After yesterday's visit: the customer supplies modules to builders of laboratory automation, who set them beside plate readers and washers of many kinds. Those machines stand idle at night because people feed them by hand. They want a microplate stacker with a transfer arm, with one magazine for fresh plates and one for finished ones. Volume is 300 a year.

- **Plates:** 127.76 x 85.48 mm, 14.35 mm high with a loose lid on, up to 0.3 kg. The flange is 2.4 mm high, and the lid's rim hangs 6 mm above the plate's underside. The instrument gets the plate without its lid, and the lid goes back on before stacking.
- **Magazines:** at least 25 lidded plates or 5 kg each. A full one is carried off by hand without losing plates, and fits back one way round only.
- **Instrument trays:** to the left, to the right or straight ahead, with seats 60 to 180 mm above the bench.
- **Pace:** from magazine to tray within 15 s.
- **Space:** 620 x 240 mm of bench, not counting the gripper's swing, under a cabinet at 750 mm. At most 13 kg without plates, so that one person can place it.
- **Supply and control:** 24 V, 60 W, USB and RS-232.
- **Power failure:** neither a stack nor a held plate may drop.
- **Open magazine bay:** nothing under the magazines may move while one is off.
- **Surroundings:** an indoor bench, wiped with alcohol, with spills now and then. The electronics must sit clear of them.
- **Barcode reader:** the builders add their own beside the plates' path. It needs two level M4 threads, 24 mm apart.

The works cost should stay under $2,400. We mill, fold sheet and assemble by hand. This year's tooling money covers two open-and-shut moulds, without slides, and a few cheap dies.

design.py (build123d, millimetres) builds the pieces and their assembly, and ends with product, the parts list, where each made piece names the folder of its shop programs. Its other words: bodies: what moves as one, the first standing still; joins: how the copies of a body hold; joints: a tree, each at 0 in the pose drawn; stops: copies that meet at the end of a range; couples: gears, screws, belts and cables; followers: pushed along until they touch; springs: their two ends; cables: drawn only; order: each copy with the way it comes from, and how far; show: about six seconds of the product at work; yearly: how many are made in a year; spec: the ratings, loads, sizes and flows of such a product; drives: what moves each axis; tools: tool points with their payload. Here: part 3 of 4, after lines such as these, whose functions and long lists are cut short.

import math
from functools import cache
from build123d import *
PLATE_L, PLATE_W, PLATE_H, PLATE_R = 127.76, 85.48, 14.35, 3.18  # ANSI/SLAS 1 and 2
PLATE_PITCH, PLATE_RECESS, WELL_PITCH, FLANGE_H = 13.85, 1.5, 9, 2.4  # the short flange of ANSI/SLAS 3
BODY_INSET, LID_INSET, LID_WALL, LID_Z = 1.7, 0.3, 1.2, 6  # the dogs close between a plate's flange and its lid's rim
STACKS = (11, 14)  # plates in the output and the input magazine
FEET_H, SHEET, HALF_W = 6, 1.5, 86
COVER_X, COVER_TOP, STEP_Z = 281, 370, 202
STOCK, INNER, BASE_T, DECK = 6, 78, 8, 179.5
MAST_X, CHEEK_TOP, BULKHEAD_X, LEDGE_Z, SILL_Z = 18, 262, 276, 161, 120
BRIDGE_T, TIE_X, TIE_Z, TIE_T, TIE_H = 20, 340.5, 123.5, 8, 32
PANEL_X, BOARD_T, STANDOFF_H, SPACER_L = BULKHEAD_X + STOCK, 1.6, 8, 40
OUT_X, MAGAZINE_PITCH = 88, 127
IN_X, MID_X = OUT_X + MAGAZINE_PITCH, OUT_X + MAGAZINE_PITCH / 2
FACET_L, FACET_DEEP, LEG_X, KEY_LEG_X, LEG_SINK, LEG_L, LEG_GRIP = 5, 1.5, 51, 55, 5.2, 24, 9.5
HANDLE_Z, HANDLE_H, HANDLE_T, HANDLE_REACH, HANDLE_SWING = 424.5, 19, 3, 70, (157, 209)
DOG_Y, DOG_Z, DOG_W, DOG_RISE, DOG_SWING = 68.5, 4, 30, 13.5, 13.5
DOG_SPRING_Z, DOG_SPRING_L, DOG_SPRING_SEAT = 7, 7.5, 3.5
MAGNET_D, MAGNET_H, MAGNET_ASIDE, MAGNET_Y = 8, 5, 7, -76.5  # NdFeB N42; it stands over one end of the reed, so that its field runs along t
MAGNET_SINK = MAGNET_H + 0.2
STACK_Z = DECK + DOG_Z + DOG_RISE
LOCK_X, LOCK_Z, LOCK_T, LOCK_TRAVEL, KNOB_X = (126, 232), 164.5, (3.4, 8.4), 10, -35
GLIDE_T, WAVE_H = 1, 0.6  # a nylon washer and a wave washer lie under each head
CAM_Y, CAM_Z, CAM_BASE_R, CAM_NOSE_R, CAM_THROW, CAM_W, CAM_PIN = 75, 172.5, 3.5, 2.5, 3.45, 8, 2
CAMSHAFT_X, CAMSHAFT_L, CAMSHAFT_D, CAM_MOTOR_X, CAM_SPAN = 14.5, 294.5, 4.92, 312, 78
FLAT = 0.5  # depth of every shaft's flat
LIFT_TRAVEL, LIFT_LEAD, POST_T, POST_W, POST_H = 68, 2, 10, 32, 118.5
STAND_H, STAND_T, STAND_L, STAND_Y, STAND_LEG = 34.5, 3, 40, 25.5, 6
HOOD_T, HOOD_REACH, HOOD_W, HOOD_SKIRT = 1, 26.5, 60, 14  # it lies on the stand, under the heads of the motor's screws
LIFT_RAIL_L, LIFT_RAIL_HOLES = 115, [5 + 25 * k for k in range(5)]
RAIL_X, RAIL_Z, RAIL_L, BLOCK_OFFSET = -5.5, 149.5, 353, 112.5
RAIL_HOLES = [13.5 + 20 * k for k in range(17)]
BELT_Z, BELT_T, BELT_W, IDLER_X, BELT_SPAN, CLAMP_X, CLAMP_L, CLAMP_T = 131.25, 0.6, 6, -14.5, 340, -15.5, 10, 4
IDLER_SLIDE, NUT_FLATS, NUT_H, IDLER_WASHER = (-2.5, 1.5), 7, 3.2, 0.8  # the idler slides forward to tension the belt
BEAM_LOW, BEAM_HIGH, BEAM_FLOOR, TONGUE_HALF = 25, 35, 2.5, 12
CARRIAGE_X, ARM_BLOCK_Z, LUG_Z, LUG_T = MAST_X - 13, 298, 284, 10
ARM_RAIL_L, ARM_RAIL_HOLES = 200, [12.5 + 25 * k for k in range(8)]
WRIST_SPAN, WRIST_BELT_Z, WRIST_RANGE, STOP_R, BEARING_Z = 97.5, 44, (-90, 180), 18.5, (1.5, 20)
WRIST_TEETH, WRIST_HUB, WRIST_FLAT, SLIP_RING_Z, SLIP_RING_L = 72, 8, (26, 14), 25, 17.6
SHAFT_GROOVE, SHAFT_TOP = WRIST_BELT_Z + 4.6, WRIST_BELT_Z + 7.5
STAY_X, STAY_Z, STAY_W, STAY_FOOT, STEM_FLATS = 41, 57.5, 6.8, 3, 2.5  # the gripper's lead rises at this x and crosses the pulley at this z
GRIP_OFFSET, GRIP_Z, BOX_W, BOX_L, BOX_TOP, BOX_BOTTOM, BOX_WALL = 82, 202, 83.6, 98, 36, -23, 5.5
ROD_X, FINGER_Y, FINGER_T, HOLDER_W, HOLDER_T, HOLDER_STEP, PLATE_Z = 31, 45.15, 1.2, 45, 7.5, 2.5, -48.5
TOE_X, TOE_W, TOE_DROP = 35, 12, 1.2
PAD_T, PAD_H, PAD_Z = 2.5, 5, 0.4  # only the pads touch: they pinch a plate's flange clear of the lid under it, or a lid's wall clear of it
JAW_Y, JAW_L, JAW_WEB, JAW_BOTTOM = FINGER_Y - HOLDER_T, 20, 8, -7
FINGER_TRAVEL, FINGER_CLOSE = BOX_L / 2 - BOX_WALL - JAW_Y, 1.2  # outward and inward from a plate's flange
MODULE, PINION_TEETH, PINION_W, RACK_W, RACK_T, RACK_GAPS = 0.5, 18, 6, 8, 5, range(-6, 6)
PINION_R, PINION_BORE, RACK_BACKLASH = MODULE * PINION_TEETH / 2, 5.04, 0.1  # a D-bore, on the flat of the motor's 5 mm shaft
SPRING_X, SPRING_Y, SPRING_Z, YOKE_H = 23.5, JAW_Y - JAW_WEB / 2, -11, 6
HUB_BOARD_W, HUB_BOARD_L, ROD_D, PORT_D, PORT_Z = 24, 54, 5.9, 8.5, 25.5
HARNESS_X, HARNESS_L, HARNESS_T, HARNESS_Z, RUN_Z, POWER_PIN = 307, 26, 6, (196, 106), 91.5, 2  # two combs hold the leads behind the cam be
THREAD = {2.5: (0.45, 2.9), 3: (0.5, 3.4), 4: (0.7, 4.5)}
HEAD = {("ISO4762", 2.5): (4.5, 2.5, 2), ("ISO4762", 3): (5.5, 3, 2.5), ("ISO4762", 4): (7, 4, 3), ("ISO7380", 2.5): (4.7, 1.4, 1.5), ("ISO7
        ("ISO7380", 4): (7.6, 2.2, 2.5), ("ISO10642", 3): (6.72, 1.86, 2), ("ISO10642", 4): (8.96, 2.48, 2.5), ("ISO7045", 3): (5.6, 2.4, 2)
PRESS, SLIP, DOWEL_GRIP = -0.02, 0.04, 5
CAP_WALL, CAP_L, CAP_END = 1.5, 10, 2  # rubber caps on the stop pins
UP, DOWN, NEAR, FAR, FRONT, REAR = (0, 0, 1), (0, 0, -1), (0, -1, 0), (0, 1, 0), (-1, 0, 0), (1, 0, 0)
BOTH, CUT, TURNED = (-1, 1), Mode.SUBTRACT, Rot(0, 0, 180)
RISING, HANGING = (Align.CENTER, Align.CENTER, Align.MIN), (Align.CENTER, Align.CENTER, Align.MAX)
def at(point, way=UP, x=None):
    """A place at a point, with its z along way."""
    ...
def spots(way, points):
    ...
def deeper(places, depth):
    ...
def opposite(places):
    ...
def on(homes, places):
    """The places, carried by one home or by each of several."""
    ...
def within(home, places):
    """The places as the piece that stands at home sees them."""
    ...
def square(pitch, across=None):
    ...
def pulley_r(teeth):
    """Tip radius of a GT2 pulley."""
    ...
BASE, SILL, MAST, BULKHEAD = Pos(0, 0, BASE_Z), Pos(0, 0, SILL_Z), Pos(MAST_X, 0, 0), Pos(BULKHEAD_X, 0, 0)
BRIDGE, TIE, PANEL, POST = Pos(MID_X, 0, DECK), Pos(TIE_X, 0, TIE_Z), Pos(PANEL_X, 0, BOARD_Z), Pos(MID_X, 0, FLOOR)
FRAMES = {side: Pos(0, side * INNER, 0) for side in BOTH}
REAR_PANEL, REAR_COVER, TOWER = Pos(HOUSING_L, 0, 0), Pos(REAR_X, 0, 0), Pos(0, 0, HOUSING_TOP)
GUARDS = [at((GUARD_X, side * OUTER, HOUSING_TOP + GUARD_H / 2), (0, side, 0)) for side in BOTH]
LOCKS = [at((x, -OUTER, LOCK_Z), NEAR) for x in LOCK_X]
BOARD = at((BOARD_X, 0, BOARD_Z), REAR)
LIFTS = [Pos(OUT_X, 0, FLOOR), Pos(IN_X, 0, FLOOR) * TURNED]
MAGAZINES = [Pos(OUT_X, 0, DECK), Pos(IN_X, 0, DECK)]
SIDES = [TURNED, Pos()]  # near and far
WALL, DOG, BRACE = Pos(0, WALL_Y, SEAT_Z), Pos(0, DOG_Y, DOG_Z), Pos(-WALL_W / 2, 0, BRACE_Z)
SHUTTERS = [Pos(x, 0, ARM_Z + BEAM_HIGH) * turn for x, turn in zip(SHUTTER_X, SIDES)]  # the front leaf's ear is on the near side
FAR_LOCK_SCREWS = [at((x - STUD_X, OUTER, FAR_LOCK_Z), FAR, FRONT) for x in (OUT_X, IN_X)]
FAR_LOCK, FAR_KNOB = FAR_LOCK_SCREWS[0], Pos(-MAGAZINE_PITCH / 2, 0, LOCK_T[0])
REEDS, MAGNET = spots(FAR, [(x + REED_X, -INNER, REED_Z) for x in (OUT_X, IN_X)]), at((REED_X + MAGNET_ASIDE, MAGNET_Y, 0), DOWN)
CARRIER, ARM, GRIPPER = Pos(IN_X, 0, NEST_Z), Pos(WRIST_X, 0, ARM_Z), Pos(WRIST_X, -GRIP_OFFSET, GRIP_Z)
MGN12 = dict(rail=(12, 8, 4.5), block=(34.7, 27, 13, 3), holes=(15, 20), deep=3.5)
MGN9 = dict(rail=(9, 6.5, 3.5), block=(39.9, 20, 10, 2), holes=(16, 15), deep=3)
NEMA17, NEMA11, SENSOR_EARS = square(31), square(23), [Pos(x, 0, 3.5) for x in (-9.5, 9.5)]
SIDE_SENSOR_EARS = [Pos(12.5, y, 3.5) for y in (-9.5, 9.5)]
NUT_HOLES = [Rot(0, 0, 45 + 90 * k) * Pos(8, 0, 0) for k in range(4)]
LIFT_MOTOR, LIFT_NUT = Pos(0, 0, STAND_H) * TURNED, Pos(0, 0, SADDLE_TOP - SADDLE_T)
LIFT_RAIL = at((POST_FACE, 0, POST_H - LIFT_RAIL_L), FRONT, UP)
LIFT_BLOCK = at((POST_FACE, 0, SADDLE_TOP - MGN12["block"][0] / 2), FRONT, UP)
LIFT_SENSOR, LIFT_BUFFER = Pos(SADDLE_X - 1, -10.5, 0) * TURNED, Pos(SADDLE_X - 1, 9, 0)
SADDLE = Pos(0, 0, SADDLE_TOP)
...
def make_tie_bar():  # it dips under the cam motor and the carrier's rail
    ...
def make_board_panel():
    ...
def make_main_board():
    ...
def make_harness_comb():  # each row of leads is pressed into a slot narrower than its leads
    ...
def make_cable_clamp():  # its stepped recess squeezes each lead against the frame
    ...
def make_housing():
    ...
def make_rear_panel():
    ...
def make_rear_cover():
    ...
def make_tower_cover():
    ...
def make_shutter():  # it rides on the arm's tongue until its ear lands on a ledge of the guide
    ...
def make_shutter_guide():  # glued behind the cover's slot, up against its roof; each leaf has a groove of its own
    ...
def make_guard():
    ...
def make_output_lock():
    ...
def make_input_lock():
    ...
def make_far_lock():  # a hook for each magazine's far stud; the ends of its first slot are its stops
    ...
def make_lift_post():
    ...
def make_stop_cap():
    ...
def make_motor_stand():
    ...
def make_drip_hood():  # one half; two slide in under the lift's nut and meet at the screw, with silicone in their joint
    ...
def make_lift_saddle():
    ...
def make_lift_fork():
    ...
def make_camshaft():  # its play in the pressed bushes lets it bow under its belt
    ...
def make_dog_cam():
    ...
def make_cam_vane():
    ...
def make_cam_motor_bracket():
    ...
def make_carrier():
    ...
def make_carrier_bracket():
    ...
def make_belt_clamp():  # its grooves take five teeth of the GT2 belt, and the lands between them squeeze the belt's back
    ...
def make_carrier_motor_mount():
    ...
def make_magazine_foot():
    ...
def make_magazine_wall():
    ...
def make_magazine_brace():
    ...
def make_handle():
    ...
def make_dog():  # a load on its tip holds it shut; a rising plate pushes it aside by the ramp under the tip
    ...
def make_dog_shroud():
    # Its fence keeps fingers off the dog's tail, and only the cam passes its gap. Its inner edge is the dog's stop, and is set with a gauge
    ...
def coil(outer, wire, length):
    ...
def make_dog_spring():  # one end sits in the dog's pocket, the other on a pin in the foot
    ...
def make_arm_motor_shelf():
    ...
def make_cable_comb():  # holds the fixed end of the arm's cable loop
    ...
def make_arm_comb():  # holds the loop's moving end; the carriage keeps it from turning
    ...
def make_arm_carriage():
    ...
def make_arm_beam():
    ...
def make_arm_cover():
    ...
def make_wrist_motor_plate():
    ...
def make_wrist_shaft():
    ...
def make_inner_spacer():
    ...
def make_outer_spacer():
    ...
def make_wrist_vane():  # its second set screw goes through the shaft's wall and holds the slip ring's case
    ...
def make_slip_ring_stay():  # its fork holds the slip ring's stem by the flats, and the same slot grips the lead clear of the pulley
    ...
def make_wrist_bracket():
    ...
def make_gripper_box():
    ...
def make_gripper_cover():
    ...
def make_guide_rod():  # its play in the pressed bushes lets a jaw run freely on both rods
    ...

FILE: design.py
def make_motor_yoke():
    half = JAW_Y - JAW_L - FINGER_CLOSE
    with BuildPart() as part:
        Box(80, 2 * half, 2 * YOKE_H)
        block(-14.5, 14.5, -half, half, 0, YOKE_H, CUT)
        drilled([Pos()], 22.1, 2.5, lead=0.3)  # NEMA 11 pilot
        drilled([Pos()], 12, YOKE_H)
        drilled(deeper(on(GRIP_MOTOR, NEMA11), -YOKE_H), 5, YOKE_H - 2)
        clear(deeper(on(GRIP_MOTOR, NEMA11), -YOKE_H), 2.5, YOKE_H)
        drilled(spots(FAR, [(x * ROD_X, half, 0) for x in BOTH]), 6, 2 * half, lead=0.3)
        tapped(YOKE_SCREWS, 3, YOKE_H)
        drilled(RACK_BACKERS, 3 + PRESS, 4.5, point=True, lead=0.3)
        tapped(deeper(on(HUB_BOARD, HUB_BOARD_HOLES), 4) + deeper(on(GRIP_SENSOR, SENSOR_EARS), 3.5), 3, 2 * YOKE_H)
        tapped([GRIP_EYE * Pos(0, 0, 2 * YOKE_H)], 4, 2 * YOKE_H)
    return part.part


def make_jaw():
    with BuildPart() as part:
        with BuildSketch(Plane.XZ):
            outline(mirrored([(ROD_X + 7, JAW_BOTTOM, 5), (ROD_X + 7, 5, 6), (ROD_X + 0.5, 19.5, 3)]))
        extrude(amount=JAW_WEB)
        with BuildSketch(Plane.XZ):
            with Locations([(x * ROD_X, 0) for x in BOTH]):
                Circle(6)
            patch(3.5, 13, JAW_BOTTOM, 0, 1)
        extrude(amount=JAW_L)
        drilled(spots(NEAR, [(x * ROD_X, -JAW_L, 0) for x in BOTH]), 8 + PRESS, JAW_L, lead=0.3)
        tapped(deeper(within(JAW, HOLDER_SCREWS), HOLDER_T - HOLDER_STEP), 4, JAW_WEB)
        drilled(within(JAW, [HOLDER_DOWEL]), 3 + PRESS, JAW_WEB)
        drilled([at((GRIP_FLAG.position.X, 0, GRIP_FLAG.position.Z), FAR)], 3 + PRESS, JAW_WEB)
        tapped(deeper(within(JAW, [RACK_SCREW]), RACK_T), 3, -JAW_BOTTOM)
        dowelled(within(JAW, RACK_DOWELS[:1]), PRESS, -JAW_BOTTOM)
        dowelled(within(JAW, RACK_DOWELS[1:]), PRESS)
        drilled(within(JAW, SPRING_POSTS), 3 + PRESS, 7, point=True)
    return part.part


def make_finger_holder():
    with BuildPart() as part:
        with BuildSketch():
            patch(-HOLDER_W / 2, HOLDER_W / 2, -19, 16, 1)
        extrude(amount=HOLDER_T)
        block(-HOLDER_W, HOLDER_W, 5.5, 20, HOLDER_T - HOLDER_STEP, HOLDER_T, CUT)  # passes the wrist bracket when open
        clear(within(HOLDER, HOLDER_SCREWS), 4, HOLDER_T)
        tapped(deeper(within(HOLDER, FINGER_SCREWS), FINGER_T), 4, HOLDER_T)
        tapped(deeper(within(HOLDER, LEVEL_SCREWS), FINGER_T), 3, HOLDER_T)
        dowelled(opposite(within(HOLDER, [HOLDER_DOWEL])), SLIP, HOLDER_T)
    return part.part


def make_finger():
    half, toe, heel = HOLDER_W / 2, TOE_X, PLATE_Z - TOE_DROP
    with BuildPart() as part:
        with BuildSketch(Plane.XZ):
            outline([(0, -6, 5), (12, 4.5, 1), (half, 4.5, 1), (half, BOX_BOTTOM - 1, 4), (toe, -38, 2), (toe, heel, 1), (toe - TOE_W, heel, 1), (toe - TOE_W, -43, 1),
                     (TOE_W - toe, -43, 1), (TOE_W - toe, heel, 1), (-toe, heel, 1), (-toe, -38, 2), (-half, BOX_BOTTOM - 1, 4), (-half, 4.5, 1), (-12, 4.5, 1)])
        extrude(amount=-FINGER_T)
        clear(within(FINGER, FINGER_SCREWS), 4, FINGER_T)
        clear(within(FINGER, LEVEL_SCREWS), 3, FINGER_T)
    return part.part


def make_rack():
    pitch, slant = math.pi * MODULE, math.tan(math.radians(20))
    half = pitch / 4 + RACK_BACKLASH / 2
    with BuildPart() as part:
        with BuildSketch():
            patch(-MODULE, RACK_W - MODULE, -11.3, JAW_Y - 0.25)
            for k in RACK_GAPS:
                flank = [(-1.2 * MODULE, half + 1.2 * MODULE * slant), (1.25 * MODULE, half - 1.25 * MODULE * slant)]
                outline([*[(x, k * pitch + y) for x, y in flank], *[(x, k * pitch - y) for x, y in reversed(flank)]], CUT)
        extrude(amount=-RACK_T)
        clear(within(RACK, [RACK_SCREW]), 3, RACK_T)
        dowelled(opposite(within(RACK, RACK_DOWELS)), SLIP, RACK_T)
    return part.part


def make_pinion():
    base, root, tip, pressure = PINION_R * math.cos(math.radians(20)), PINION_R - 1.25 * MODULE, PINION_R + MODULE, math.radians(20)

    def flank(r, tooth, side):
        roll = math.acos(min(base / r, 1))
        half = (math.pi * MODULE / 2 - 0.04) / (2 * PINION_R) + math.tan(pressure) - pressure - math.tan(roll) + roll
        turn = 2 * math.pi * tooth / PINION_TEETH + side * half
        return r * math.cos(turn), r * math.sin(turn)

    radii = [root, *[base + (tip - base) * k / 4 for k in range(5)]]
    with BuildPart() as part:
        with BuildSketch():
            outline([flank(r, tooth, side) for tooth in range(PINION_TEETH) for side in BOTH for r in radii[::-side]])
        extrude(amount=PINION_W)
        with BuildSketch():
            Circle(PINION_BORE / 2)
            patch(-PINION_BORE, PINION_BORE, -PINION_BORE, FLAT - PINION_BORE / 2, mode=CUT)
        extrude(amount=PINION_W, mode=CUT)
    return part.part


def make_finger_spring():
    return coil(4, 0.35, 2 * SPRING_Y - 2)


def make_gripper_board():
    with BuildPart() as part:
        with BuildSketch():
            RectangleRounded(HUB_BOARD_W, HUB_BOARD_L, 2)
            with Locations(*HUB_BOARD_HOLES):
                Circle(1.6, mode=CUT)
        extrude(amount=BOARD_T)
    return part.part


# ---------------------------------------------------------------- bought parts
def key_socket(key, top, depth):
    with BuildSketch(Plane.XY.offset(top)) as hexagon:
        RegularPolygon(key / 2, 6, major_radius=False)
    extrude(hexagon.sketch, amount=-depth, mode=CUT)


@cache
def make_standard(name):
    """A catalogue screw or dowel, such as ISO4762 M3x8 or ISO2338 3x12."""
    standard, size = name.split()
    d, length = map(float, size.lstrip("M").split("x"))
    r, tip = d / 2, [(0, -length), (0.38 * d, -length), (d / 2, 0.12 * d - length)]
    across, high, key = HEAD.get((standard, d), (d, 0, d / 2))
    with BuildPart() as part:
        if standard == "ISO2338":
            add(Solid.revolve(Face(Wire.make_polygon([(0, 0, 0), (0.8 * r, 0, 0), (r, 0, 0.2 * r), (r, 0, length - 0.2 * r), (0.8 * r, 0, length), (0, 0, length)])), 360, Axis.Z))
        elif standard == "ISO4026":
            turned([*tip, (r, 0), (0, 0)])
            key_socket(key, 0, 1.2)
        elif standard == "ISO10642":
            turned([*tip, (r, -high), (across / 2, 0), (0, 0)])
            key_socket(key, 0, 0.7 * high)
        else:
            crown = [(across / 2, 0.9 * high), (0.45 * across, high)] if standard == "ISO4762" else [(across / 2, 0.25 * high), (0.4 * across, 0.7 * high), (0.26 * across, high)]
            turned([*tip, (r, 0), (across / 2, 0), *crown, (0, high)])
            key_socket(key, high, 0.55 * high)
    return part.part


def make_ring(outer, bore, z0, z1):
    with BuildPart() as part:
        rod(outer, z0, z1)
        rod(bore, z0, z1, CUT)
    return part.part


def make_cable_bush(outer, bore, length, flange):
    """Its slit end has barbs that spring out behind the hole."""
    r, catch, tip = outer / 2 - 0.05, -length - 0.1, -length - 1.6
    with BuildPart() as part:
        turned([(bore / 2, tip), (r - 0.1, tip), (r + 0.4, catch), (r, catch), (r, 0), (flange / 2, 0), (flange / 2, 0.8), (bore / 2 + 0.4, 0.8), (bore / 2, 0.4)])
        block(-outer, outer, -0.6, 0.6, tip, tip + 7, CUT)
        block(-0.6, 0.6, -outer, outer, tip, tip + 7, CUT)
    return part.part


def make_reed_switch():
    """Its capsule lies along x, beside its two screws; its lead leaves between them."""
    with BuildPart() as part:
        block(-11.5, 11.5, -3.5, 3.5, 0, 3)
        block(-11.5, 11.5, -10.5, -3.5, 0, 6)
        drilled(REED_SCREWS, 3.2, 3)
    return part.part


def make_magnet():
    r = MAGNET_D / 2
    with BuildPart() as part:
        turned([(0, 0), (r - 0.2, 0), (r, 0.2), (r, MAGNET_H - 0.2), (r - 0.2, MAGNET_H), (0, MAGNET_H)])
    return part.part


def make_e_clip(groove, outer, thick):
    with BuildPart() as part:
        with BuildSketch():
            Circle(outer / 2)
            Circle(groove / 2, mode=CUT)
            outline([(0, -0.42 * groove), (outer, -0.42 * groove), (outer, 0.42 * groove), (0, 0.42 * groove)], CUT)
        extrude(amount=thick)
    return part.part


def make_shoulder_screw(shoulder, thread, head=3):
    top = shoulder + head
    with BuildPart() as part:
        turned([(0, -thread), (1.6, -thread), (2, 0.4 - thread), (2, 0), (2.49, 0), (2.49, shoulder), (4.5, shoulder), (4.5, top - 0.4), (4.1, top), (0, top)])
        key_socket(2.5, top, 1.8)
    return part.part


def make_locating_pin():
    with BuildPart() as part:
        turned([(0, 0), (1.2, 0), (1.5, 0.3), (1.5, LEG_L - 3), (0.4, LEG_L), (0, LEG_L)])
    return part.part


def make_finger_pad():
    with BuildPart() as part:
        block(1 - TOE_W / 2, TOE_W / 2 - 1, 0, PAD_H, 0, PAD_T)
    return part.part


def make_slip_ring_case():
    with BuildPart() as part:
        turned([(0, 0), (3.95, 0), (3.95, SLIP_RING_L), (1.93, SLIP_RING_L), (1.93, 3), (0, 3)])
    return part.part


def make_slip_ring_core():
    with BuildPart() as part:
        rod(3.8, 3.03, SLIP_RING_L + 3.5)
        for side in BOTH:
            block(-2, 2, side * STEM_FLATS / 2, side * 2, SLIP_RING_L + 0.3, SLIP_RING_L + 4, CUT)
    return part.part


def make_buffer(d, high, stud=3, stud_l=5):
    with BuildPart() as part:
        turned([(0, -stud_l), (stud / 2, -stud_l), (stud / 2, 0), (d / 2, 0), (d / 2, high, 1), (0, high)])
    return part.part


def make_rubber_cap(pin):
    """Its bore is undersize, so that it grips its pin; z = 0 is the pin's end."""
    bore, outer = pin / 2 - 0.08, pin / 2 + CAP_WALL
    with BuildPart() as part:
        turned([(0, 0), (bore, 0), (bore, CAP_END - CAP_L), (outer, CAP_END - CAP_L), (outer, CAP_END, 1), (0, CAP_END)])
    return part.part


def make_hex_spacer(length):
    with BuildPart() as part:
        with BuildSketch():
            RegularPolygon(2.75, 6, major_radius=False)
        extrude(amount=length)
        rod(3, -6, 0)
        drilled([Pos(0, 0, length)], 3, 8)
    return part.part


def make_spring_anchor():
    with BuildPart() as part:
        turned([(0, -6), (1.5, -6), (1.5, 1.4), (1, 1.4), (1, 6.6), (1.5, 6.6), (1.5, 7.6), (0, 7.6)])
    return part.part


STEPPER = {17: dict(side=42.3, long=34, holes=NEMA17, thread=3, deep=4.5, core=25), 11: dict(side=28, long=32, holes=NEMA11, thread=2.5, deep=3.5, core=16)}


def make_stator(size, shaft):
    """A stepper's case, its face at z = 0 and its socket toward +x."""
    side, long, holes, thread, deep, core = STEPPER[size].values()
    with BuildPart() as part:
        for z0, z1, corner in ((-long, 8 - long, 0.08), (8 - long, -8, 0.14), (-8, 0, 0.08)):
            with BuildSketch(Plane.XY.offset(z0)) as plan:
                Rectangle(side, side)
                chamfer(plan.vertices(), corner * side)
            extrude(amount=z1 - z0)
        rod(22, 0, 2)
        block(side / 2, side / 2 + 4, -6, 6, 1 - long, 8 - long)
        rod(core + 0.5, 7 - long, -7, CUT)
        rod(shaft + 0.06, 2 - long, 2, CUT)
        drilled(holes, thread, deep)
    return part.part


def make_rotor(size, shaft, length):
    # A 5 mm shaft has a flat toward +x; a lead screw is drawn as a plain rod
    long, core = STEPPER[size]["long"], STEPPER[size]["core"]
    with BuildPart() as part:
        turned([(0, 2.5 - long), (shaft / 2, 2.5 - long), (shaft / 2, 7.1 - long), (core / 2, 7.1 - long), (core / 2, -7.1), (shaft / 2, -7.1),
                (shaft / 2, length - 0.4), (shaft / 2 - 0.4, length), (0, length)])
        if shaft == 5:
            block(shaft / 2 - FLAT, shaft, -shaft, shaft, 4, length, CUT)
    return part.part


def make_lead_nut():
    with BuildPart() as part:
        turned([(4.03, -3.5), (11, -3.5), (11, 0), (5.1, 0), (5.1, 11.5), (4.03, 11.5)])
        drilled(NUT_HOLES, 3, 3.5)
    return part.part


def rail_section(kind, play=0):
    w, h = kind["rail"][0] / 2 + play, kind["rail"][1] + play
    return mirrored([(w, 0), (w, 0.5 * h), (w - 1, 0.5 * h + 1 - play), (w, 0.5 * h + 2 - 2 * play), (w, h)])


def make_rail(kind, length, holes):
    with BuildPart() as part:
        with BuildSketch(Plane.YZ):
            outline(rail_section(kind))
        extrude(amount=length)
        tops = [Pos(x, 0, kind["rail"][1]) for x in holes]
        drilled(tops, 6, kind["rail"][2])
        drilled(tops, 3.5, kind["rail"][1])
    return part.part


def make_rail_block(kind, pitch):
    long, wide, high, gap = kind["block"]
    with BuildPart() as part:
        with BuildSketch(Plane.YZ):
            patch(-wide / 2, wide / 2, gap, high)
            outline(rail_section(kind, 0.03), CUT)
        extrude(amount=long / 2, both=True)
        drilled(deeper(square(*pitch), -high), 3, kind["deep"])
    return part.part


def make_pulley(teeth, bore, flange, hub, hub_l, tracks=1):
    """A GT2 pulley; z = 0 is the middle of its first track, and the hub lies below."""
    with BuildPart() as part:
        with BuildSketch(*[Plane.XY.offset(8 * k - 3.5) for k in range(tracks)]):
            Circle(pulley_r(teeth))
            with PolarLocations(pulley_r(teeth) - 0.2, teeth):
                Circle(0.55, mode=CUT)
        extrude(amount=7)
        for k in range(tracks + 1):
            rod(flange, 8 * k - 4.5 + (0.25 if not hub_l and not k else 0), 8 * k - 3.5 - (0.25 if not hub_l and k else 0))
        if hub_l:
            rod(hub, -3.5 - hub_l, -3.5)
            drilled([at((hub / 2, 0, -3.7 - hub_l / 2), REAR)], 3, hub / 2)
        rod(bore, -20, 20, CUT)
    return part.part


def make_belt(first, second, span):
    """The back of a GT2 belt, along x round two pulleys; its teeth are not drawn."""
    lean = (pulley_r(first) - pulley_r(second)) / span
    with BuildPart() as part:
        with BuildSketch():
            for more, mode in ((BELT_T + 0.01, Mode.ADD), (0.01, CUT)):
                a, b = pulley_r(first) + more, pulley_r(second) + more
                p, q = Vector(a * lean, a * math.sqrt(1 - lean**2)), Vector(span + b * lean, b * math.sqrt(1 - lean**2))
                with BuildLine():
                    Line(p, q)
                    ThreePointArc(q, (span + b, 0), (q.X, -q.Y))
                    Line((q.X, -q.Y), (p.X, -p.Y))
                    ThreePointArc((p.X, -p.Y), (-a, 0), p)
                make_face(mode=mode)
        extrude(amount=BELT_W / 2, both=True)
    return part.part


def make_slot_sensor():
    with BuildPart() as part:
        block(-12.7, 12.7, -4, 4, 0, 3.5)
        block(-6.5, 6.5, -4, 4, 0, 13)
        block(-2.5, 2.5, -4, 4, 5, 13, CUT)
        drilled(SENSOR_EARS, 3.2, 3.5)
    return part.part


def make_side_sensor():
    with BuildPart() as part:
        block(9, 16, -12.7, 12.7, 0, 3.5)
        block(0, 12, -3, 3, 0, 13.4)
        block(0, 8, -3, 3, 4.2, 9.2, CUT)
        drilled(SIDE_SENSOR_EARS, 3.2, 3.5)
    return part.part


def make_barrel_sensor():
    with BuildPart() as part:
        turned([(0, 0), (1.6, 0), (2, 0.4), (2, 15), (1.4, 16), (0, 16)])
    return part.part


def make_switch():
    with BuildPart() as part:
        block(-9.5, 9.5, -6.35, 6.35, -11, 0)
        block(-10.5, 10.5, -7.5, 7.5, 0, 2)
        for x in (-3.5, 3.5):
            block(x - 0.4, x + 0.4, -2.4, 2.4, -17.1, -11)
        with BuildSketch(Plane.XZ):
            outline([(-8.3, 2), (8.3, 2), (8.3, 3.1), (-8.3, 5.1)])
        extrude(amount=5, both=True)
    return part.part


def make_inlet():
    with BuildPart() as part:
        turned([(0, -13), (3.25, -13), (3.25, -8), (4, -8), (4, 0), (5, 0), (5, 2), (2.85, 2), (2.85, -7), (1.05, -7), (1.05, 0), (0, 0)])
    return part.part


def make_nut(d, flats, high):
    with BuildPart() as part:
        with BuildSketch():
            RegularPolygon(flats / 2, 6, major_radius=False, rotation=30)
            Circle(d / 2, mode=CUT)
        extrude(amount=high)
    return part.part


def make_port(pitch, w, h, out, deep):
    """A socket that is screwed behind a panel."""
    with BuildPart() as part:
        block(-pitch / 2 - 3.5, pitch / 2 + 3.5, -h / 2 - 1.5, h / 2 + 1.5, -5, 0)
        block(-w / 2, w / 2, -h / 2, h / 2, -deep, out)
        block(0.6 - w / 2, w / 2 - 0.6, 0.6 - h / 2, h / 2 - 0.6, out - 6, out, CUT)
        drilled([Pos(k * pitch / 2, 0) for k in BOTH], 3, 5)
    return part.part


def make_microplate(high):
    with BuildPart() as part:
        with BuildSketch():
            RectangleRounded(PLATE_W, PLATE_L, PLATE_R)
        extrude(amount=FLANGE_H)
        chamfer(part.edges().group_by(Axis.Z)[0], 0.2)
        with BuildSketch():
            RectangleRounded(PLATE_W - 2 * BODY_INSET, PLATE_L - 2 * BODY_INSET, 2)
        extrude(amount=high)
        block(3.2 - PLATE_W / 2, PLATE_W / 2 - 3.2, 3.2 - PLATE_L / 2, PLATE_L / 2 - 3.2, 0, PLATE_RECESS, CUT)
        with Locations((0, 0, high)), GridLocations(WELL_PITCH, WELL_PITCH, 8, 12):
            if high == PLATE_H:
                Cylinder(3.4, high - 3.5, align=HANGING, mode=CUT)
            else:
                Box(7, 7, high - 3.5, align=HANGING, mode=CUT)
    return part.part


def make_plate_lid():
    """It lies loose on its plate, whose underside is z = 0; a raised panel on its top locates the next plate."""
    with BuildPart() as part:
        for inset, radius, z0, z1, mode in ((LID_INSET, 3.2, LID_Z, PLATE_PITCH, Mode.ADD), (3.6, 3, PLATE_PITCH, PLATE_H, Mode.ADD), (LID_INSET + LID_WALL, 2, LID_Z, PLATE_PITCH - LID_WALL, CUT)):
            with BuildSketch(Plane.XY.offset(z0)):
                RectangleRounded(PLATE_W - 2 * inset, PLATE_L - 2 * inset, radius)
            extrude(amount=z1 - z0, mode=mode)
    return part.part


# ---------------------------------------------------------------- hardware
def set_screws(pulleys, hub_l, shaft):
    return on(pulleys, [at((shaft / 2 - FLAT + 4, 0, -3.7 - hub_l / 2), REAR)])


def in_magazines(places):
    return on(MAGAZINES, on(SIDES, places))


JAWS, DRIVE_PULLEY = on(GRIPPER, SIDES), Pos(IDLER_X + BELT_SPAN, BELT_Y, BELT_Z)

SLOT_SENSORS = [*on(LIFTS, [LIFT_SENSOR]), CARRIER_SENSOR, ARM_SENSOR, GRIPPER * GRIP_SENSOR]
SIDE_SENSORS = [CAM_SENSOR, ARM * WRIST_SENSOR]
# Set screws and all screws on moving bodies go in with thread lock, which is not listed
HARDWARE = {
    "Far frame screw": ("ISO10642 M3x12", FRAME_SCREWS[1] + MOUNT_SCREWS),
    "Near frame screw": ("ISO10642 M3x12", FRAME_SCREWS[-1]),
    "Frame dowel": ("ISO2338 3x12", deeper(BASE_DOWELS[-1] + BASE_DOWELS[1], 13)),
    "Guard screw": ("ISO10642 M3x12", on(GUARDS, GUARD_HOLES)),
    "Lock dowel": ("ISO2338 3x8", deeper(LOCK_DOWELS, 8)),
    "Post screw": ("ISO10642 M4x16", POST_SCREWS),
    "Cap screw": ("ISO10642 M3x8", on(POST, CAP_SCREWS)),
    "Stand screw": ("ISO10642 M3x16", on(LIFTS, STAND_SCREWS)),
    "Lift dowel": ("ISO2338 3x10", deeper(POST_DOWELS + on(LIFTS, STAND_DOWELS), DOWEL_GRIP)),
    "Lift motor screw": ("ISO7380 M3x8", on(LIFTS, deeper(on(LIFT_MOTOR, NEMA17), -STAND_T - HOOD_T))),
    "Lift rail screw": ("ISO4762 M3x8", on(LIFTS, LIFT_RAIL_SCREWS)),
    "Saddle screw": ("ISO4762 M3x8", on(LIFTS, SADDLE_SCREWS)),
    "Fork screw": ("ISO4762 M3x12", on(LIFTS, FORK_SCREWS)),
    "Sensor screw": ("ISO4762 M3x8", on(SLOT_SENSORS, SENSOR_EARS) + on(SIDE_SENSORS, SIDE_SENSOR_EARS)),
    "Carrier rail screw": ("ISO4762 M3x8", RAIL_SCREWS),
    "Carrier block screw": ("ISO10642 M3x8", BLOCK_SCREWS),
    "Tail screw": ("ISO4762 M3x14", TAIL_SCREWS),
    "Tail dowel": ("ISO2338 3x10", deeper(TAIL_DOWELS, DOWEL_GRIP)),
    "Clamp screw": ("ISO4762 M3x8", CLAMP_SCREWS),
    "Motor screw": ("ISO4762 M3x10", deeper(on([CARRIER_MOTOR, ARM_MOTOR], NEMA17), -STOCK)),
    "Small motor screw": ("ISO4762 M2.5x5", deeper(on([CAM_MOTOR, ARM * WRIST_MOTOR, GRIPPER * GRIP_MOTOR], NEMA11), -2)),
    "Pulley set screw": ("ISO4026 M3x4", set_screws(CAM_PULLEYS, 6, CAMSHAFT_D) + set_screws([TWIN_PULLEY], 6, 5) + set_screws([DRIVE_PULLEY], 7.5, 5)
                         + set_screws([ARM * WRIST_PULLEYS[0]], WRIST_HUB, 12) + set_screws([ARM * WRIST_PULLEYS[1]], 6, 5)),
    "Cam set screw": ("ISO4026 M3x3", [at((CAM_VANE.position.X + 3.6, FLAT - CAM_Y - CAMSHAFT_D / 2 - 3, CAM_Z), NEAR)]),
    "Cam pin": ("ISO2338 2x8", on(CAMS, [at((0.5 - CAM_BASE_R, 0, 0), REAR)])),
    "Slip ring screw": ("ISO4026 M3x5", [ARM * RING_SCREW]),
    "Stay screw": ("ISO7380 M3x8", [ARM * STAY_SCREW]),
    "Reed switch screw": ("ISO7380 M3x8", on(REEDS, REED_SCREWS)),
    "Cable clamp screw": ("ISO7380 M3x10", on(CABLE_CLAMPS, CABLE_CLAMP_SCREWS)),
    "Harness screw": ("ISO7380 M3x12", on(HARNESS_COMBS, HARNESS_SCREWS)),
    "Vane set screw": ("ISO4026 M3x3", on(ARM * WRIST_VANE, [at((FLAT - 9, 0, 3.75), FRONT)])),
    "Carrier stop pin": ("ISO2338 4x14", deeper([CARRIER_STOP], STOCK)),
    "Lower stop pin": ("ISO2338 6x24", deeper([LOWER_STOP], STOCK)),
    "Upper stop pin": ("ISO2338 6x20", deeper([UPPER_STOP], STOCK)),
    "Cam bracket screw": ("ISO4762 M3x8", CAM_BRACKET_SCREWS),
    "Panel screw": ("ISO7380 M3x6", PANEL_SCREWS),
    "Board screw": ("ISO7380 M3x6", deeper(on(BOARD, BOARD_HOLES[:4]), -BOARD_T)),
    "Arm rail screw": ("ISO4762 M3x8", ARM_RAIL_SCREWS),
    "Shelf screw": ("ISO7380 M3x12", SHELF_SCREWS),
    "Shelf dowel": ("ISO2338 3x10", deeper(SHELF_DOWELS, DOWEL_GRIP)),
    "Comb screw": ("ISO7380 M3x10", COMB_SCREWS),
    "Carriage screw": ("ISO4762 M3x8", CARRIAGE_SCREWS),
    "Nut screw": ("ISO4762 M3x14", deeper(on(ARM_NUT, NUT_HOLES), -LUG_T)),
    "Tongue screw": ("ISO4762 M3x12", TONGUE_SCREWS),
    "Tongue dowel": ("ISO2338 3x10", deeper(TONGUE_DOWELS, DOWEL_GRIP)),
    "Arm comb screw": ("ISO7380 M3x12", [ARM * ARM_COMB_SCREW]),
    "Arm flag": ("ISO2338 3x12", deeper([ARM_FLAG], 12)),
    "Motor plate screw": ("ISO7380 M3x8", on(ARM, PLATE_SCREWS)),
    "Keeper screw": ("ISO7380 M3x6", on(ARM, KEEPER_SCREWS)),
    "Arm cover screw": ("ISO4762 M3x8", on(ARM, ARM_COVER_SCREWS)),
    "Flange screw": ("ISO4762 M3x8", on(ARM, FLANGE_SCREWS)),
    "Flange dowel": ("ISO2338 3x8", deeper([ARM * FLANGE_DOWEL], 4)),
    "Wrist stop pin": ("ISO2338 4x12", deeper([ARM * STOP_PIN], 12)),
    "Neck screw": ("ISO4762 M3x14", on(GRIPPER, NECK_SCREWS)),
    "Rod screw": ("ISO7380 M4x10", on(JAWS, ROD_SCREWS)),
    "Yoke set screw": ("ISO4026 M3x3", deeper(on(GRIPPER, YOKE_SCREWS), (6 - ROD_D) / 2)),
    "Gripper board screw": ("ISO7380 M3x10", deeper(on(GRIPPER * HUB_BOARD, HUB_BOARD_HOLES), -BOARD_T)),
    "Gripper cover screw": ("ISO7380 M3x6", on(GRIPPER, GRIP_COVER_SCREWS)),
    "Holder screw": ("ISO4762 M4x12", on(JAWS, HOLDER_SCREWS)),
    "Holder dowel": ("ISO2338 3x10", deeper(on(JAWS, [HOLDER_DOWEL]), DOWEL_GRIP)),
    "Finger screw": ("ISO4762 M4x6", on(JAWS, FINGER_SCREWS)),
    "Levelling screw": ("ISO7045 M3x5", on(JAWS, LEVEL_SCREWS)),
    "Rack screw": ("ISO4762 M3x10", on(JAWS, [RACK_SCREW])),
    "Rack dowel": ("ISO2338 3x10", deeper(on(JAWS, RACK_DOWELS), DOWEL_GRIP)),
    "Rack backer": ("ISO2338 3x10", deeper(on(GRIPPER, RACK_BACKERS), 4)),
    "Jaw flag": ("ISO2338 3x30", deeper([GRIPPER * GRIP_FLAG], 30)),
    "Wall screw": ("ISO4762 M4x14", in_magazines(WALL_SCREWS)),
    "Brace screw": ("ISO4762 M3x16", on(MAGAZINES, BRACE_SCREWS)),
    "Shroud screw": ("ISO7380 M3x8", in_magazines(SHROUD_SCREWS)),
    "Dog pin": ("ISO2338 4x50", in_magazines([at((-25, DOG_Y, DOG_Z), REAR)])),
    "Spring guide": ("ISO2338 3x8", deeper(in_magazines([SPRING_GUIDE]), 8)),
    "Tower cover screw": ("ISO7380 M3x12", TOWER_SCREWS),
    "Tower back screw": ("ISO7380 M2.5x5", TOWER_BACK_SCREWS),
    "Rear panel screw": ("ISO7380 M3x6", PANEL_FOOT_SCREWS + OVERHANG_SCREWS),
    "Port screw": ("ISO7380 M3x6", PORT_SCREWS),
    "Step screw": ("ISO7380 M3x8", STEP_SCREWS),
    "Rear cover screw": ("ISO4762 M3x8", [TOP_SCREW, BACK_SCREW]),
}
BLACK_HARDWARE = ("Far frame screw", "Near frame screw", "Gripper cover screw", "Step screw", "Brace screw", "Holder dowel", "Port screw", "Comb screw", "Spring guide", "Reed switch screw")


def fitted(name):
    return placed(make_standard(HARDWARE[name][0]), HARDWARE[name][1])


def placed(piece, places):
    return [place * piece for place in places]


def stack(k):
    """The output stack stands on its dogs. The input stack hangs on them by its lowest lid, whose plate has gone down to the carrier."""
    return [Pos((OUT_X, IN_X)[k], 0, STACK_Z - k * LID_Z + n * PLATE_PITCH) for n in range(STACKS[k])]


if __name__ == "__main__":
    stator_17, stator_11, screw_stator, rotor_11 = make_stator(17, 5), make_stator(11, 5), make_stator(17, 8), make_rotor(11, 5, 20)
    pulley_16, bearings = make_pulley(16, 5, 13, 13, 6), [ARM * Pos(0, 0, z) for z in BEARING_Z]
    lock_faces = [lock * Pos(0, 0, t) for lock, t in zip(LOCKS, LOCK_T)] + deeper(FAR_LOCK_SCREWS, -LOCK_T[0])
    assembly = Compound(children=[
        BASE * make_base_plate(),  # Base plate-1
        FRAMES[-1] * make_near_frame(),  # Near frame-1
        FRAMES[1] * make_far_frame(),  # Far frame-1
        SILL * make_sill(),  # Sill-1
        MAST * make_tower_plate(),  # Tower plate-1
        BRIDGE * make_deck_bridge(),  # Deck bridge-1
        BULKHEAD * make_rear_bulkhead(),  # Rear bulkhead-1
        TIE * make_tie_bar(),  # Tie bar-1
        PANEL * make_board_panel(),  # Board panel-1
        BOARD * make_main_board(),  # Main board-1
        Pos() * make_housing(),  # Housing-1
        REAR_PANEL * make_rear_panel(),  # Rear panel-1
        REAR_COVER * make_rear_cover(),  # Rear cover-1
        TOWER * make_tower_cover(),  # Tower cover-1
        TOWER * make_shutter_guide(),  # Shutter guide-1
        *placed(make_shutter(), SHUTTERS),  # Shutter
        *placed(make_guard(), GUARDS),  # Guard
        LOCKS[0] * make_output_lock(),  # Output lock-1
        LOCKS[1] * make_input_lock(),  # Input lock-1
        LOCKS[0] * make_shoulder_screw(5, 5),  # Output lock screw-1
        LOCKS[1] * make_shoulder_screw(10, 5),  # Input lock screw-1
        FAR_LOCK * make_far_lock(),  # Far lock-1
        *placed(make_shoulder_screw(5, 5), FAR_LOCK_SCREWS),  # Far lock screw
        *placed(make_shoulder_screw(4, 3), [LOCKS[0] * KNOB, FAR_LOCK * FAR_KNOB]),  # Lock knob
        *placed(make_ring(10, 5.3, 0, GLIDE_T), lock_faces),  # Glide washer
        *placed(make_ring(9, 5.3, 0, WAVE_H), deeper(lock_faces, -GLIDE_T)),  # Wave washer
        *placed(make_buffer(20, FEET_H, 4, 8), FEET),  # Rubber foot
        *placed(make_ring(4.2, 3, 0, STANDOFF_H), on(BOARD, deeper(BOARD_HOLES, STANDOFF_H))),  # Board standoff
        BOARD * BOARD_HOLES[4] * Pos(0, 0, BOARD_T) * make_hex_spacer(SPACER_L),  # Board spacer-1
        deeper([TOP_SCREW], STEP_Z - TIE_Z - TIE_H)[0] * make_hex_spacer(STEP_Z - SHEET - TIE_Z - TIE_H),  # Step spacer-1
        *placed(make_ring(4, 3, -5, 0), deeper(TOWER_SCREWS, STOCK) + deeper(on(ARM, ARM_COVER_SCREWS), 4)),  # Cover insert
        SWITCH * make_switch(),  # Power switch-1
        INLET * make_inlet(),  # Power inlet-1
        INLET * Pos(0, 0, -SHEET - 2) * make_nut(8, 11, 2),  # Inlet nut-1
        USB * make_port(28, 12.2, 11.2, SHEET, 18),  # USB socket-1
        SERIAL * make_port(25, 17.8, 9.2, 6, 12),  # Serial socket-1
        LEAD_PORT * make_cable_bush(8, 6, STOCK, 10),  # Frame cable bush-1
        ARM * Pos(0, 0, SLIP_RING_Z) * make_slip_ring_case(),  # Slip ring case-1
        ARM * Pos(0, 0, SLIP_RING_Z) * make_slip_ring_core(),  # Slip ring core-1
        ARM * make_slip_ring_stay(),  # Slip ring stay-1
        GRIPPER * CABLE_PORT * make_cable_bush(PORT_D, 7.3, 12.5, 9.6),  # Gripper cable bush-1
        *placed(make_cable_clamp(), CABLE_CLAMPS),  # Cable clamp
        *placed(make_harness_comb(), HARNESS_COMBS),  # Harness comb
        *placed(make_hex_spacer(HARNESS_X - PANEL_X), HARNESS_SPACERS),  # Harness spacer
        *placed(make_reed_switch(), REEDS),  # Reed switch
        *placed(make_slot_sensor(), SLOT_SENSORS),  # Home sensor
        *placed(make_side_sensor(), SIDE_SENSORS),  # Vane sensor
        *placed(make_barrel_sensor(), [PLATE_SENSOR, GRIPPER * GRIP_EYE]),  # Plate sensor
        *placed(make_nut(4, 7, 2), [PLATE_SENSOR * Pos(0, 0, 1), GRIPPER * GRIP_EYE * Pos(0, 0, 2 * YOKE_H)]),  # Sensor nut
        *placed(make_buffer(8, 6), [*on(LIFTS, [LIFT_BUFFER]), CARRIER_BUFFER]),  # Short buffer
        CARRIER_STOP * Pos(0, 0, 14 - STOCK) * make_rubber_cap(4),  # Small rubber cap-1
        *placed(make_rubber_cap(6), deeper([LOWER_STOP], STOCK - 24) + deeper([UPPER_STOP], STOCK - 20)),  # Rubber cap
        POST * make_lift_post(),  # Lift post-1
        POST * Pos(0, 0, POST_H) * make_stop_cap(),  # Stop cap-1
        *placed(make_motor_stand(), LIFTS),  # Motor stand
        *placed(make_drip_hood(), on(LIFTS, SIDES)),  # Drip hood
        *placed(screw_stator, on(LIFTS, [LIFT_MOTOR])),  # Lift stator
        *placed(make_rotor(17, 8, 86), on(LIFTS, [LIFT_MOTOR])),  # Lift lead screw
        *placed(make_lead_nut(), on(LIFTS, [LIFT_NUT])),  # Lift nut
        *placed(make_rail(MGN12, LIFT_RAIL_L, LIFT_RAIL_HOLES), on(LIFTS, [LIFT_RAIL])),  # Lift rail
        *placed(make_rail_block(MGN12, MGN12["holes"]), on(LIFTS, [LIFT_BLOCK])),  # Lift block
        *placed(make_lift_saddle(), on(LIFTS, [SADDLE])),  # Lift saddle
        *placed(make_lift_fork(), on(LIFTS, [SADDLE])),  # Lift fork
        *placed(make_camshaft(), CAMSHAFTS),  # Camshaft
        *placed(make_dog_cam(), CAMS),  # Dog cam
        *placed(make_ring(7, 5, 0, 5), [at((x, s * CAM_Y, CAM_Z), REAR) for x in (MAST_X, PANEL_X - 5) for s in BOTH]),  # Camshaft bush
        *placed(make_e_clip(4, 9, 0.7), [at((MAST_X - 0.82, s * CAM_Y, CAM_Z), REAR, (0, s, 0)) for s in BOTH]),  # Camshaft clip
        CAM_VANE * make_cam_vane(),  # Cam vane-1
        *placed(pulley_16, CAM_PULLEYS),  # Camshaft pulley
        TWIN_PULLEY * make_pulley(16, 5, 13, 13, 6, 2),  # Twin pulley-1
        *placed(make_belt(16, 16, CAM_SPAN), CAM_BELTS),  # Cam belt
        CAM_BRACKET * make_cam_motor_bracket(),  # Cam motor bracket-1
        CAM_MOTOR * TURNED * stator_11,  # Cam stator-1
        CAM_MOTOR * rotor_11,  # Cam rotor-1
        CARRIER * make_carrier(),  # Carrier-1
        BRACKET * make_carrier_bracket(),  # Carrier bracket-1
        CLAMP * make_belt_clamp(),  # Belt clamp-1
        CARRIER_RAIL * make_rail(MGN9, RAIL_L, RAIL_HOLES),  # Carrier rail-1
        CARRIER_BLOCK * make_rail_block(MGN9, MGN9["holes"]),  # Carrier block-1
        CARRIER_MOTOR * make_carrier_motor_mount(),  # Carrier motor mount-1
        CARRIER_MOTOR * Rot(0, 0, -90) * stator_17,  # Carrier stator-1
        CARRIER_MOTOR * make_rotor(17, 5, 24),  # Carrier rotor-1
        DRIVE_PULLEY * make_pulley(20, 5, 16, 16, 7.5),  # Carrier pulley-1
        IDLER * make_pulley(20, 5.03, 16, 0, 0),  # Idler pulley-1
        IDLER * make_belt(20, 20, BELT_SPAN),  # Carrier belt-1
        IDLER_SEAT * Pos(0, 0, IDLER_WASHER) * make_shoulder_screw(10, 8, 1.5),  # Idler axle-1
        IDLER_SEAT * make_ring(9, 4.3, 0, IDLER_WASHER),  # Idler washer-1
        IDLER_SEAT * Pos(0, 0, -STOCK) * Rot(0, 0, 90) * make_nut(4, NUT_FLATS, NUT_H),  # Idler nut-1
        *placed(make_magazine_foot(), MAGAZINES),  # Magazine foot
        *placed(make_magazine_wall(), in_magazines([WALL])),  # Magazine wall
        *placed(make_magazine_brace(), on(MAGAZINES, [BRACE])),  # Magazine brace
        *placed(make_handle(), on(MAGAZINES, [Pos(0, 0, HANDLE_Z)])),  # Handle
        *placed(make_shoulder_screw(4, 4), in_magazines([PIVOT])),  # Handle pivot
        *placed(make_shoulder_screw(4, 5), in_magazines([STUD])),  # Lock stud
        *placed(make_locating_pin(), deeper(on(MAGAZINES, LEGS), LEG_GRIP)),  # Magazine leg
        *placed(make_magnet(), deeper(on(MAGAZINES, [MAGNET]), MAGNET_SINK)),  # Magazine magnet
        *placed(make_dog_shroud(), in_magazines([Pos()])),  # Dog shroud
        *placed(make_dog(), in_magazines([DOG])),  # Dog
        *placed(make_dog_spring(), in_magazines([DOG * at((0, DOG_SPRING_SEAT, DOG_SPRING_Z), FAR)])),  # Dog spring
        *placed(make_microplate(PLATE_PITCH - LID_WALL), [*stack(0), CARRIER, *stack(1)[1:]]),  # Lidded microplate
        *placed(make_plate_lid(), stack(0) + stack(1)),  # Plate lid
        ARM_RAIL * make_rail(MGN12, ARM_RAIL_L, ARM_RAIL_HOLES),  # Arm rail-1
        ARM_BLOCK * make_rail_block(dict(MGN12, block=(45.4, 27, 13, 3)), (20, 20)),  # Arm block-1
        SHELF * make_arm_motor_shelf(),  # Arm motor shelf-1
        COMB * make_cable_comb(),  # Cable comb-1
        ARM_MOTOR * screw_stator,  # Arm stator-1
        ARM_MOTOR * make_rotor(17, 8, 190),  # Arm lead screw-1
        ARM_NUT * make_lead_nut(),  # Arm nut-1
        CARRIAGE * make_arm_carriage(),  # Arm carriage-1
        ARM * make_arm_beam(),  # Arm beam-1
        ARM * ARM_COMB * make_arm_comb(),  # Arm comb-1
        ARM * make_arm_cover(),  # Arm cover-1
        ARM * Pos(WRIST_SPAN, 0, BEAM_HIGH) * make_wrist_motor_plate(),  # Wrist motor plate-1
        ARM * WRIST_MOTOR * TURNED * stator_11,  # Wrist stator-1
        ARM * WRIST_MOTOR * TURNED * rotor_11,  # Wrist rotor-1
        ARM * WRIST_PULLEYS[0] * make_pulley(WRIST_TEETH, 12, 49, 22, WRIST_HUB),  # Wrist pulley-1
        ARM * WRIST_PULLEYS[1] * pulley_16,  # Wrist motor pulley-1
        ARM * Pos(0, 0, WRIST_BELT_Z) * make_belt(WRIST_TEETH, 16, WRIST_SPAN),  # Wrist belt-1
        *placed(make_ring(21, 15.4, 0, 5), bearings),  # Wrist bearing outer ring
        *placed(make_ring(14.9, 12, 0, 5), bearings),  # Wrist bearing inner ring
        bearings[0] * Pos(0, 0, 5) * make_inner_spacer(),  # Inner spacer-1
        bearings[0] * Pos(0, 0, 5) * make_outer_spacer(),  # Outer spacer-1
        *placed(make_ring(7, 3.2, 0, 0.5), on(ARM, deeper(KEEPER_SCREWS, 0.5))),  # Keeper washer
        ARM * make_wrist_shaft(),  # Wrist shaft-1
        ARM * WRIST_VANE * make_wrist_vane(),  # Wrist vane-1
        ARM * Pos(0, 0, SHAFT_GROOVE + 0.02) * make_e_clip(10, 20.4, 1.2),  # Wrist clip-1
        ARM * make_wrist_bracket(),  # Wrist bracket-1
        GRIPPER * make_gripper_box(),  # Gripper box-1
        GRIPPER * make_gripper_cover(),  # Gripper cover-1
        GRIPPER * make_motor_yoke(),  # Motor yoke-1
        *placed(make_guide_rod(), on(GRIPPER, RODS)),  # Guide rod
        GRIPPER * GRIP_MOTOR * stator_11,  # Gripper stator-1
        GRIPPER * GRIP_MOTOR * rotor_11,  # Gripper rotor-1

        GRIPPER * PINION * make_pinion(),  # Pinion-1
        GRIPPER * HUB_BOARD * make_gripper_board(),  # Gripper board-1
        *placed(make_ring(6, 3.2, -4, 0), on(GRIPPER * HUB_BOARD, HUB_BOARD_HOLES)),  # Gripper board spacer
        *placed(make_jaw(), on(JAWS, [JAW])),  # Jaw
        *placed(make_ring(8, 6, -JAW_L, 0), on(JAWS, spots(FAR, [(x * ROD_X, JAW_Y, 0) for x in BOTH]))),  # Jaw bush
        *placed(make_rack(), on(JAWS, [RACK])),  # Rack
        *placed(make_spring_anchor(), on(JAWS, SPRING_POSTS)),  # Spring anchor
        *placed(make_finger_spring(), on(GRIPPER, spots(FAR, [(x * SPRING_X, 1 - SPRING_Y, SPRING_Z) for x in BOTH]))),  # Finger spring
        *placed(make_finger_holder(), on(JAWS, [HOLDER])),  # Finger holder
        *placed(make_finger(), on(JAWS, [FINGER])),  # Finger
        *placed(make_finger_pad(), on(JAWS, PADS)),  # Finger pad
        GRIPPER * Pos(0, 0, PLATE_Z) * Rot(0, 0, 90) * make_microplate(PLATE_H),  # Microplate-1
        *fitted("Far frame screw"),  # Far frame screw
        *fitted("Near frame screw"),  # Near frame screw
        *fitted("Frame dowel"),  # Frame dowel
        *fitted("Guard screw"),  # Guard screw
        *fitted("Lock dowel"),  # Lock dowel
        *fitted("Post screw"),  # Post screw
        *fitted("Cap screw"),  # Cap screw
        *fitted("Stand screw"),  # Stand screw
        *fitted("Lift dowel"),  # Lift dowel
        *fitted("Lift motor screw"),  # Lift motor screw
        *fitted("Lift rail screw"),  # Lift rail screw
        *fitted("Saddle screw"),  # Saddle screw
        *fitted("Fork screw"),  # Fork screw
        *fitted("Sensor screw"),  # Sensor screw
        *fitted("Carrier rail screw"),  # Carrier rail screw
        *fitted("Carrier block screw"),  # Carrier block screw
        *fitted("Tail screw"),  # Tail screw
        *fitted("Tail dowel"),  # Tail dowel
        *fitted("Clamp screw"),  # Clamp screw
        *fitted("Motor screw"),  # Motor screw
        *fitted("Small motor screw"),  # Small motor screw
        *fitted("Pulley set screw"),  # Pulley set screw
        *fitted("Cam set screw"),  # Cam set screw
        *fitted("Cam pin"),  # Cam pin
        *fitted("Slip ring screw"),  # Slip ring screw
        *fitted("Stay screw"),  # Stay screw
        *fitted("Reed switch screw"),  # Reed switch screw
        *fitted("Cable clamp screw"),  # Cable clamp screw
        *fitted("Harness screw"),  # Harness screw
        *fitted("Vane set screw"),  # Vane set screw
        *fitted("Carrier stop pin"),  # Carrier stop pin
        *fitted("Lower stop pin"),  # Lower stop pin
        *fitted("Upper stop pin"),  # Upper stop pin
        *fitted("Cam bracket screw"),  # Cam bracket screw
        *fitted("Panel screw"),  # Panel screw
        *fitted("Board screw"),  # Board screw
        *fitted("Arm rail screw"),  # Arm rail screw
        *fitted("Shelf screw"),  # Shelf screw
        *fitted("Shelf dowel"),  # Shelf dowel
        *fitted("Comb screw"),  # Comb screw
        *fitted("Carriage screw"),  # Carriage screw
        *fitted("Nut screw"),  # Nut screw
        *fitted("Tongue screw"),  # Tongue screw
        *fitted("Tongue dowel"),  # Tongue dowel
        *fitted("Arm comb screw"),  # Arm comb screw
        *fitted("Arm flag"),  # Arm flag
        *fitted("Motor plate screw"),  # Motor plate screw
        *fitted("Keeper screw"),  # Keeper screw
        *fitted("Arm cover screw"),  # Arm cover screw
        *fitted("Flange screw"),  # Flange screw
        *fitted("Flange dowel"),  # Flange dowel
        *fitted("Wrist stop pin"),  # Wrist stop pin
        *fitted("Neck screw"),  # Neck screw
        *fitted("Rod screw"),  # Rod screw
        *fitted("Yoke set screw"),  # Yoke set screw
        *fitted("Gripper board screw"),  # Gripper board screw
        *fitted("Gripper cover screw"),  # Gripper cover screw
        *fitted("Holder screw"),  # Holder screw
        *fitted("Holder dowel"),  # Holder dowel
        *fitted("Finger screw"),  # Finger screw
        *fitted("Levelling screw"),  # Levelling screw
        *fitted("Rack screw"),  # Rack screw
        *fitted("Rack dowel"),  # Rack dowel
        *fitted("Rack backer"),  # Rack backer
        *fitted("Jaw flag"),  # Jaw flag
        *fitted("Wall screw"),  # Wall screw
        *fitted("Brace screw"),  # Brace screw
        *fitted("Shroud screw"),  # Shroud screw
        *fitted("Dog pin"),  # Dog pin
        *fitted("Spring guide"),  # Spring guide
        *fitted("Tower cover screw"),  # Tower cover screw
        *fitted("Tower back screw"),  # Tower back screw
        *fitted("Rear panel screw"),  # Rear panel screw
        *fitted("Port screw"),  # Port screw
        *fitted("Step screw"),  # Step screw
        *fitted("Rear cover screw"),  # Rear cover screw
    ])


# ---------------------------------------------------------------- product
def some(name, *numbers):
    return [f"{name}-{n}" for n in numbers]


def first(name, count):
    return some(name, *range(1, count + 1))


def every(*names):
    return [copy for name in names for copy in first(name, len(HARDWARE[name][1]))]


def share(name, k, parts=2):
    """The copies of hardware that belong to the k-th of several like units."""
    copies = every(name)
    return copies[k * len(copies) // parts:(k + 1) * len(copies) // parts]


def one(*names):
    return [f"{name}-1" for name in names]


def plates(k):
    """Plates and lids in turn, from the lowest plate up."""
    return [f"{name}-{n + 1}" for n in range(sum(STACKS[:k]), sum(STACKS[:k + 1])) for name in ("Lidded microplate", "Plate lid")]


def stacked(k):
    return plates(k)[k:]


def legs(k):
    return some("Magazine leg", *range(4 * k + 1, 4 * k + 5))


def xyz(place):
    return [round(v, 3) for v in place.position]


def put(copies, way, travel=40):
    return {"put": copies, "from": list(way), "travel": travel}


def drive(copies, sign=1):
    """Steps that bring hardware in along its own axis."""
    ways = {}
    for copy in copies:
        name, number = copy.rsplit("-", 1)
        ways.setdefault(tuple(sign * round(v) for v in HARDWARE[name][1][int(number) - 1].z_axis.direction), []).append(copy)
    return [put(same, way, max(float(HARDWARE[c.rsplit("-", 1)[0]][0].split("x")[1]) for c in same) + 6) for way, same in ways.items()]


def group(name, *steps):
    return {"group": name, "steps": list(steps)}


def made(name, material, finish, **more):
    return {name: {"folder": name.lower().replace(" ", "_"), "material": material, "finish": finish, **more}}


def threads(places, d, depth, male=False, pitch=None):
    return [{"male": male, "d": d, "pitch": pitch or THREAD[d][0], "from": xyz(p), "to": xyz(p * Pos(0, 0, -depth))} for p in places]


def bought(name, what, finish, material, grams, tapped_holes=None, **more):
    return {name: {"bought": what, "finish": finish, "material": material, "grams": grams, **({"threads": tapped_holes} if tapped_holes else {}), **more}}


def stepper(name, rotor, what, size, grams, rotor_grams):
    motor = STEPPER[size]
    return (bought(f"{name} stator", what, "blackened steel", "steel", grams, threads(motor["holes"], motor["thread"], motor["deep"]))
            | bought(f"{name} {rotor}", what, "stainless steel", "stainless steel 303", rotor_grams))


def guide(name, what, kind, pitch, rail_grams, block_grams):
    return bought(f"{name} rail", what, "stainless steel", "stainless steel 420", rail_grams) | bought(f"{name} block", what, "stainless steel", "stainless steel 420", block_grams,
                                                                                                      threads(deeper(square(*pitch), -kind["block"][2]), 3, kind["deep"]))


def pulley(name, what, grams, bore, hub, hub_l):
    return bought(name, what, "aluminium", "aluminium 6061-T6", grams, threads([at((hub / 2, 0, -3.7 - hub_l / 2), REAR)], 3, (hub - bore) / 2))


def shoulder_screw(name, shoulder, thread, finish="stainless steel", head=""):
    return bought(name, f"{head}shoulder screw 5 x {shoulder}, M4, thread lock", finish, "stainless steel 303", 2 + shoulder / 10, threads([Pos()], 4, thread, True))


ALU, PROFILE, ALU_SHEET, STEEL = "aluminium 6061-T6", "aluminium 6063-T6", "aluminium 5052-H32", "stainless steel 303"
BLACK, ANODISED, DARK, SILVER, BRIGHT = "#1e1e21 paint", "#1e1e21 anodised", "#3c3c3f paint", "#c9cacd paint", "aluminium"
LIFT_UNIT = "NEMA 17 stepper motor 0.26 N m 2 A with Tr8x2 lead screw and flanged nut"
ARM_UNIT = "NEMA 17 stepper motor 0.26 N m 2 A with Tr8x2 lead screw 190 long and flanged nut"
SMALL_MOTOR = "NEMA 11 stepper motor 28 x 32, 0.07 N m 0.67 A, D-shaft"

PIECES = {}
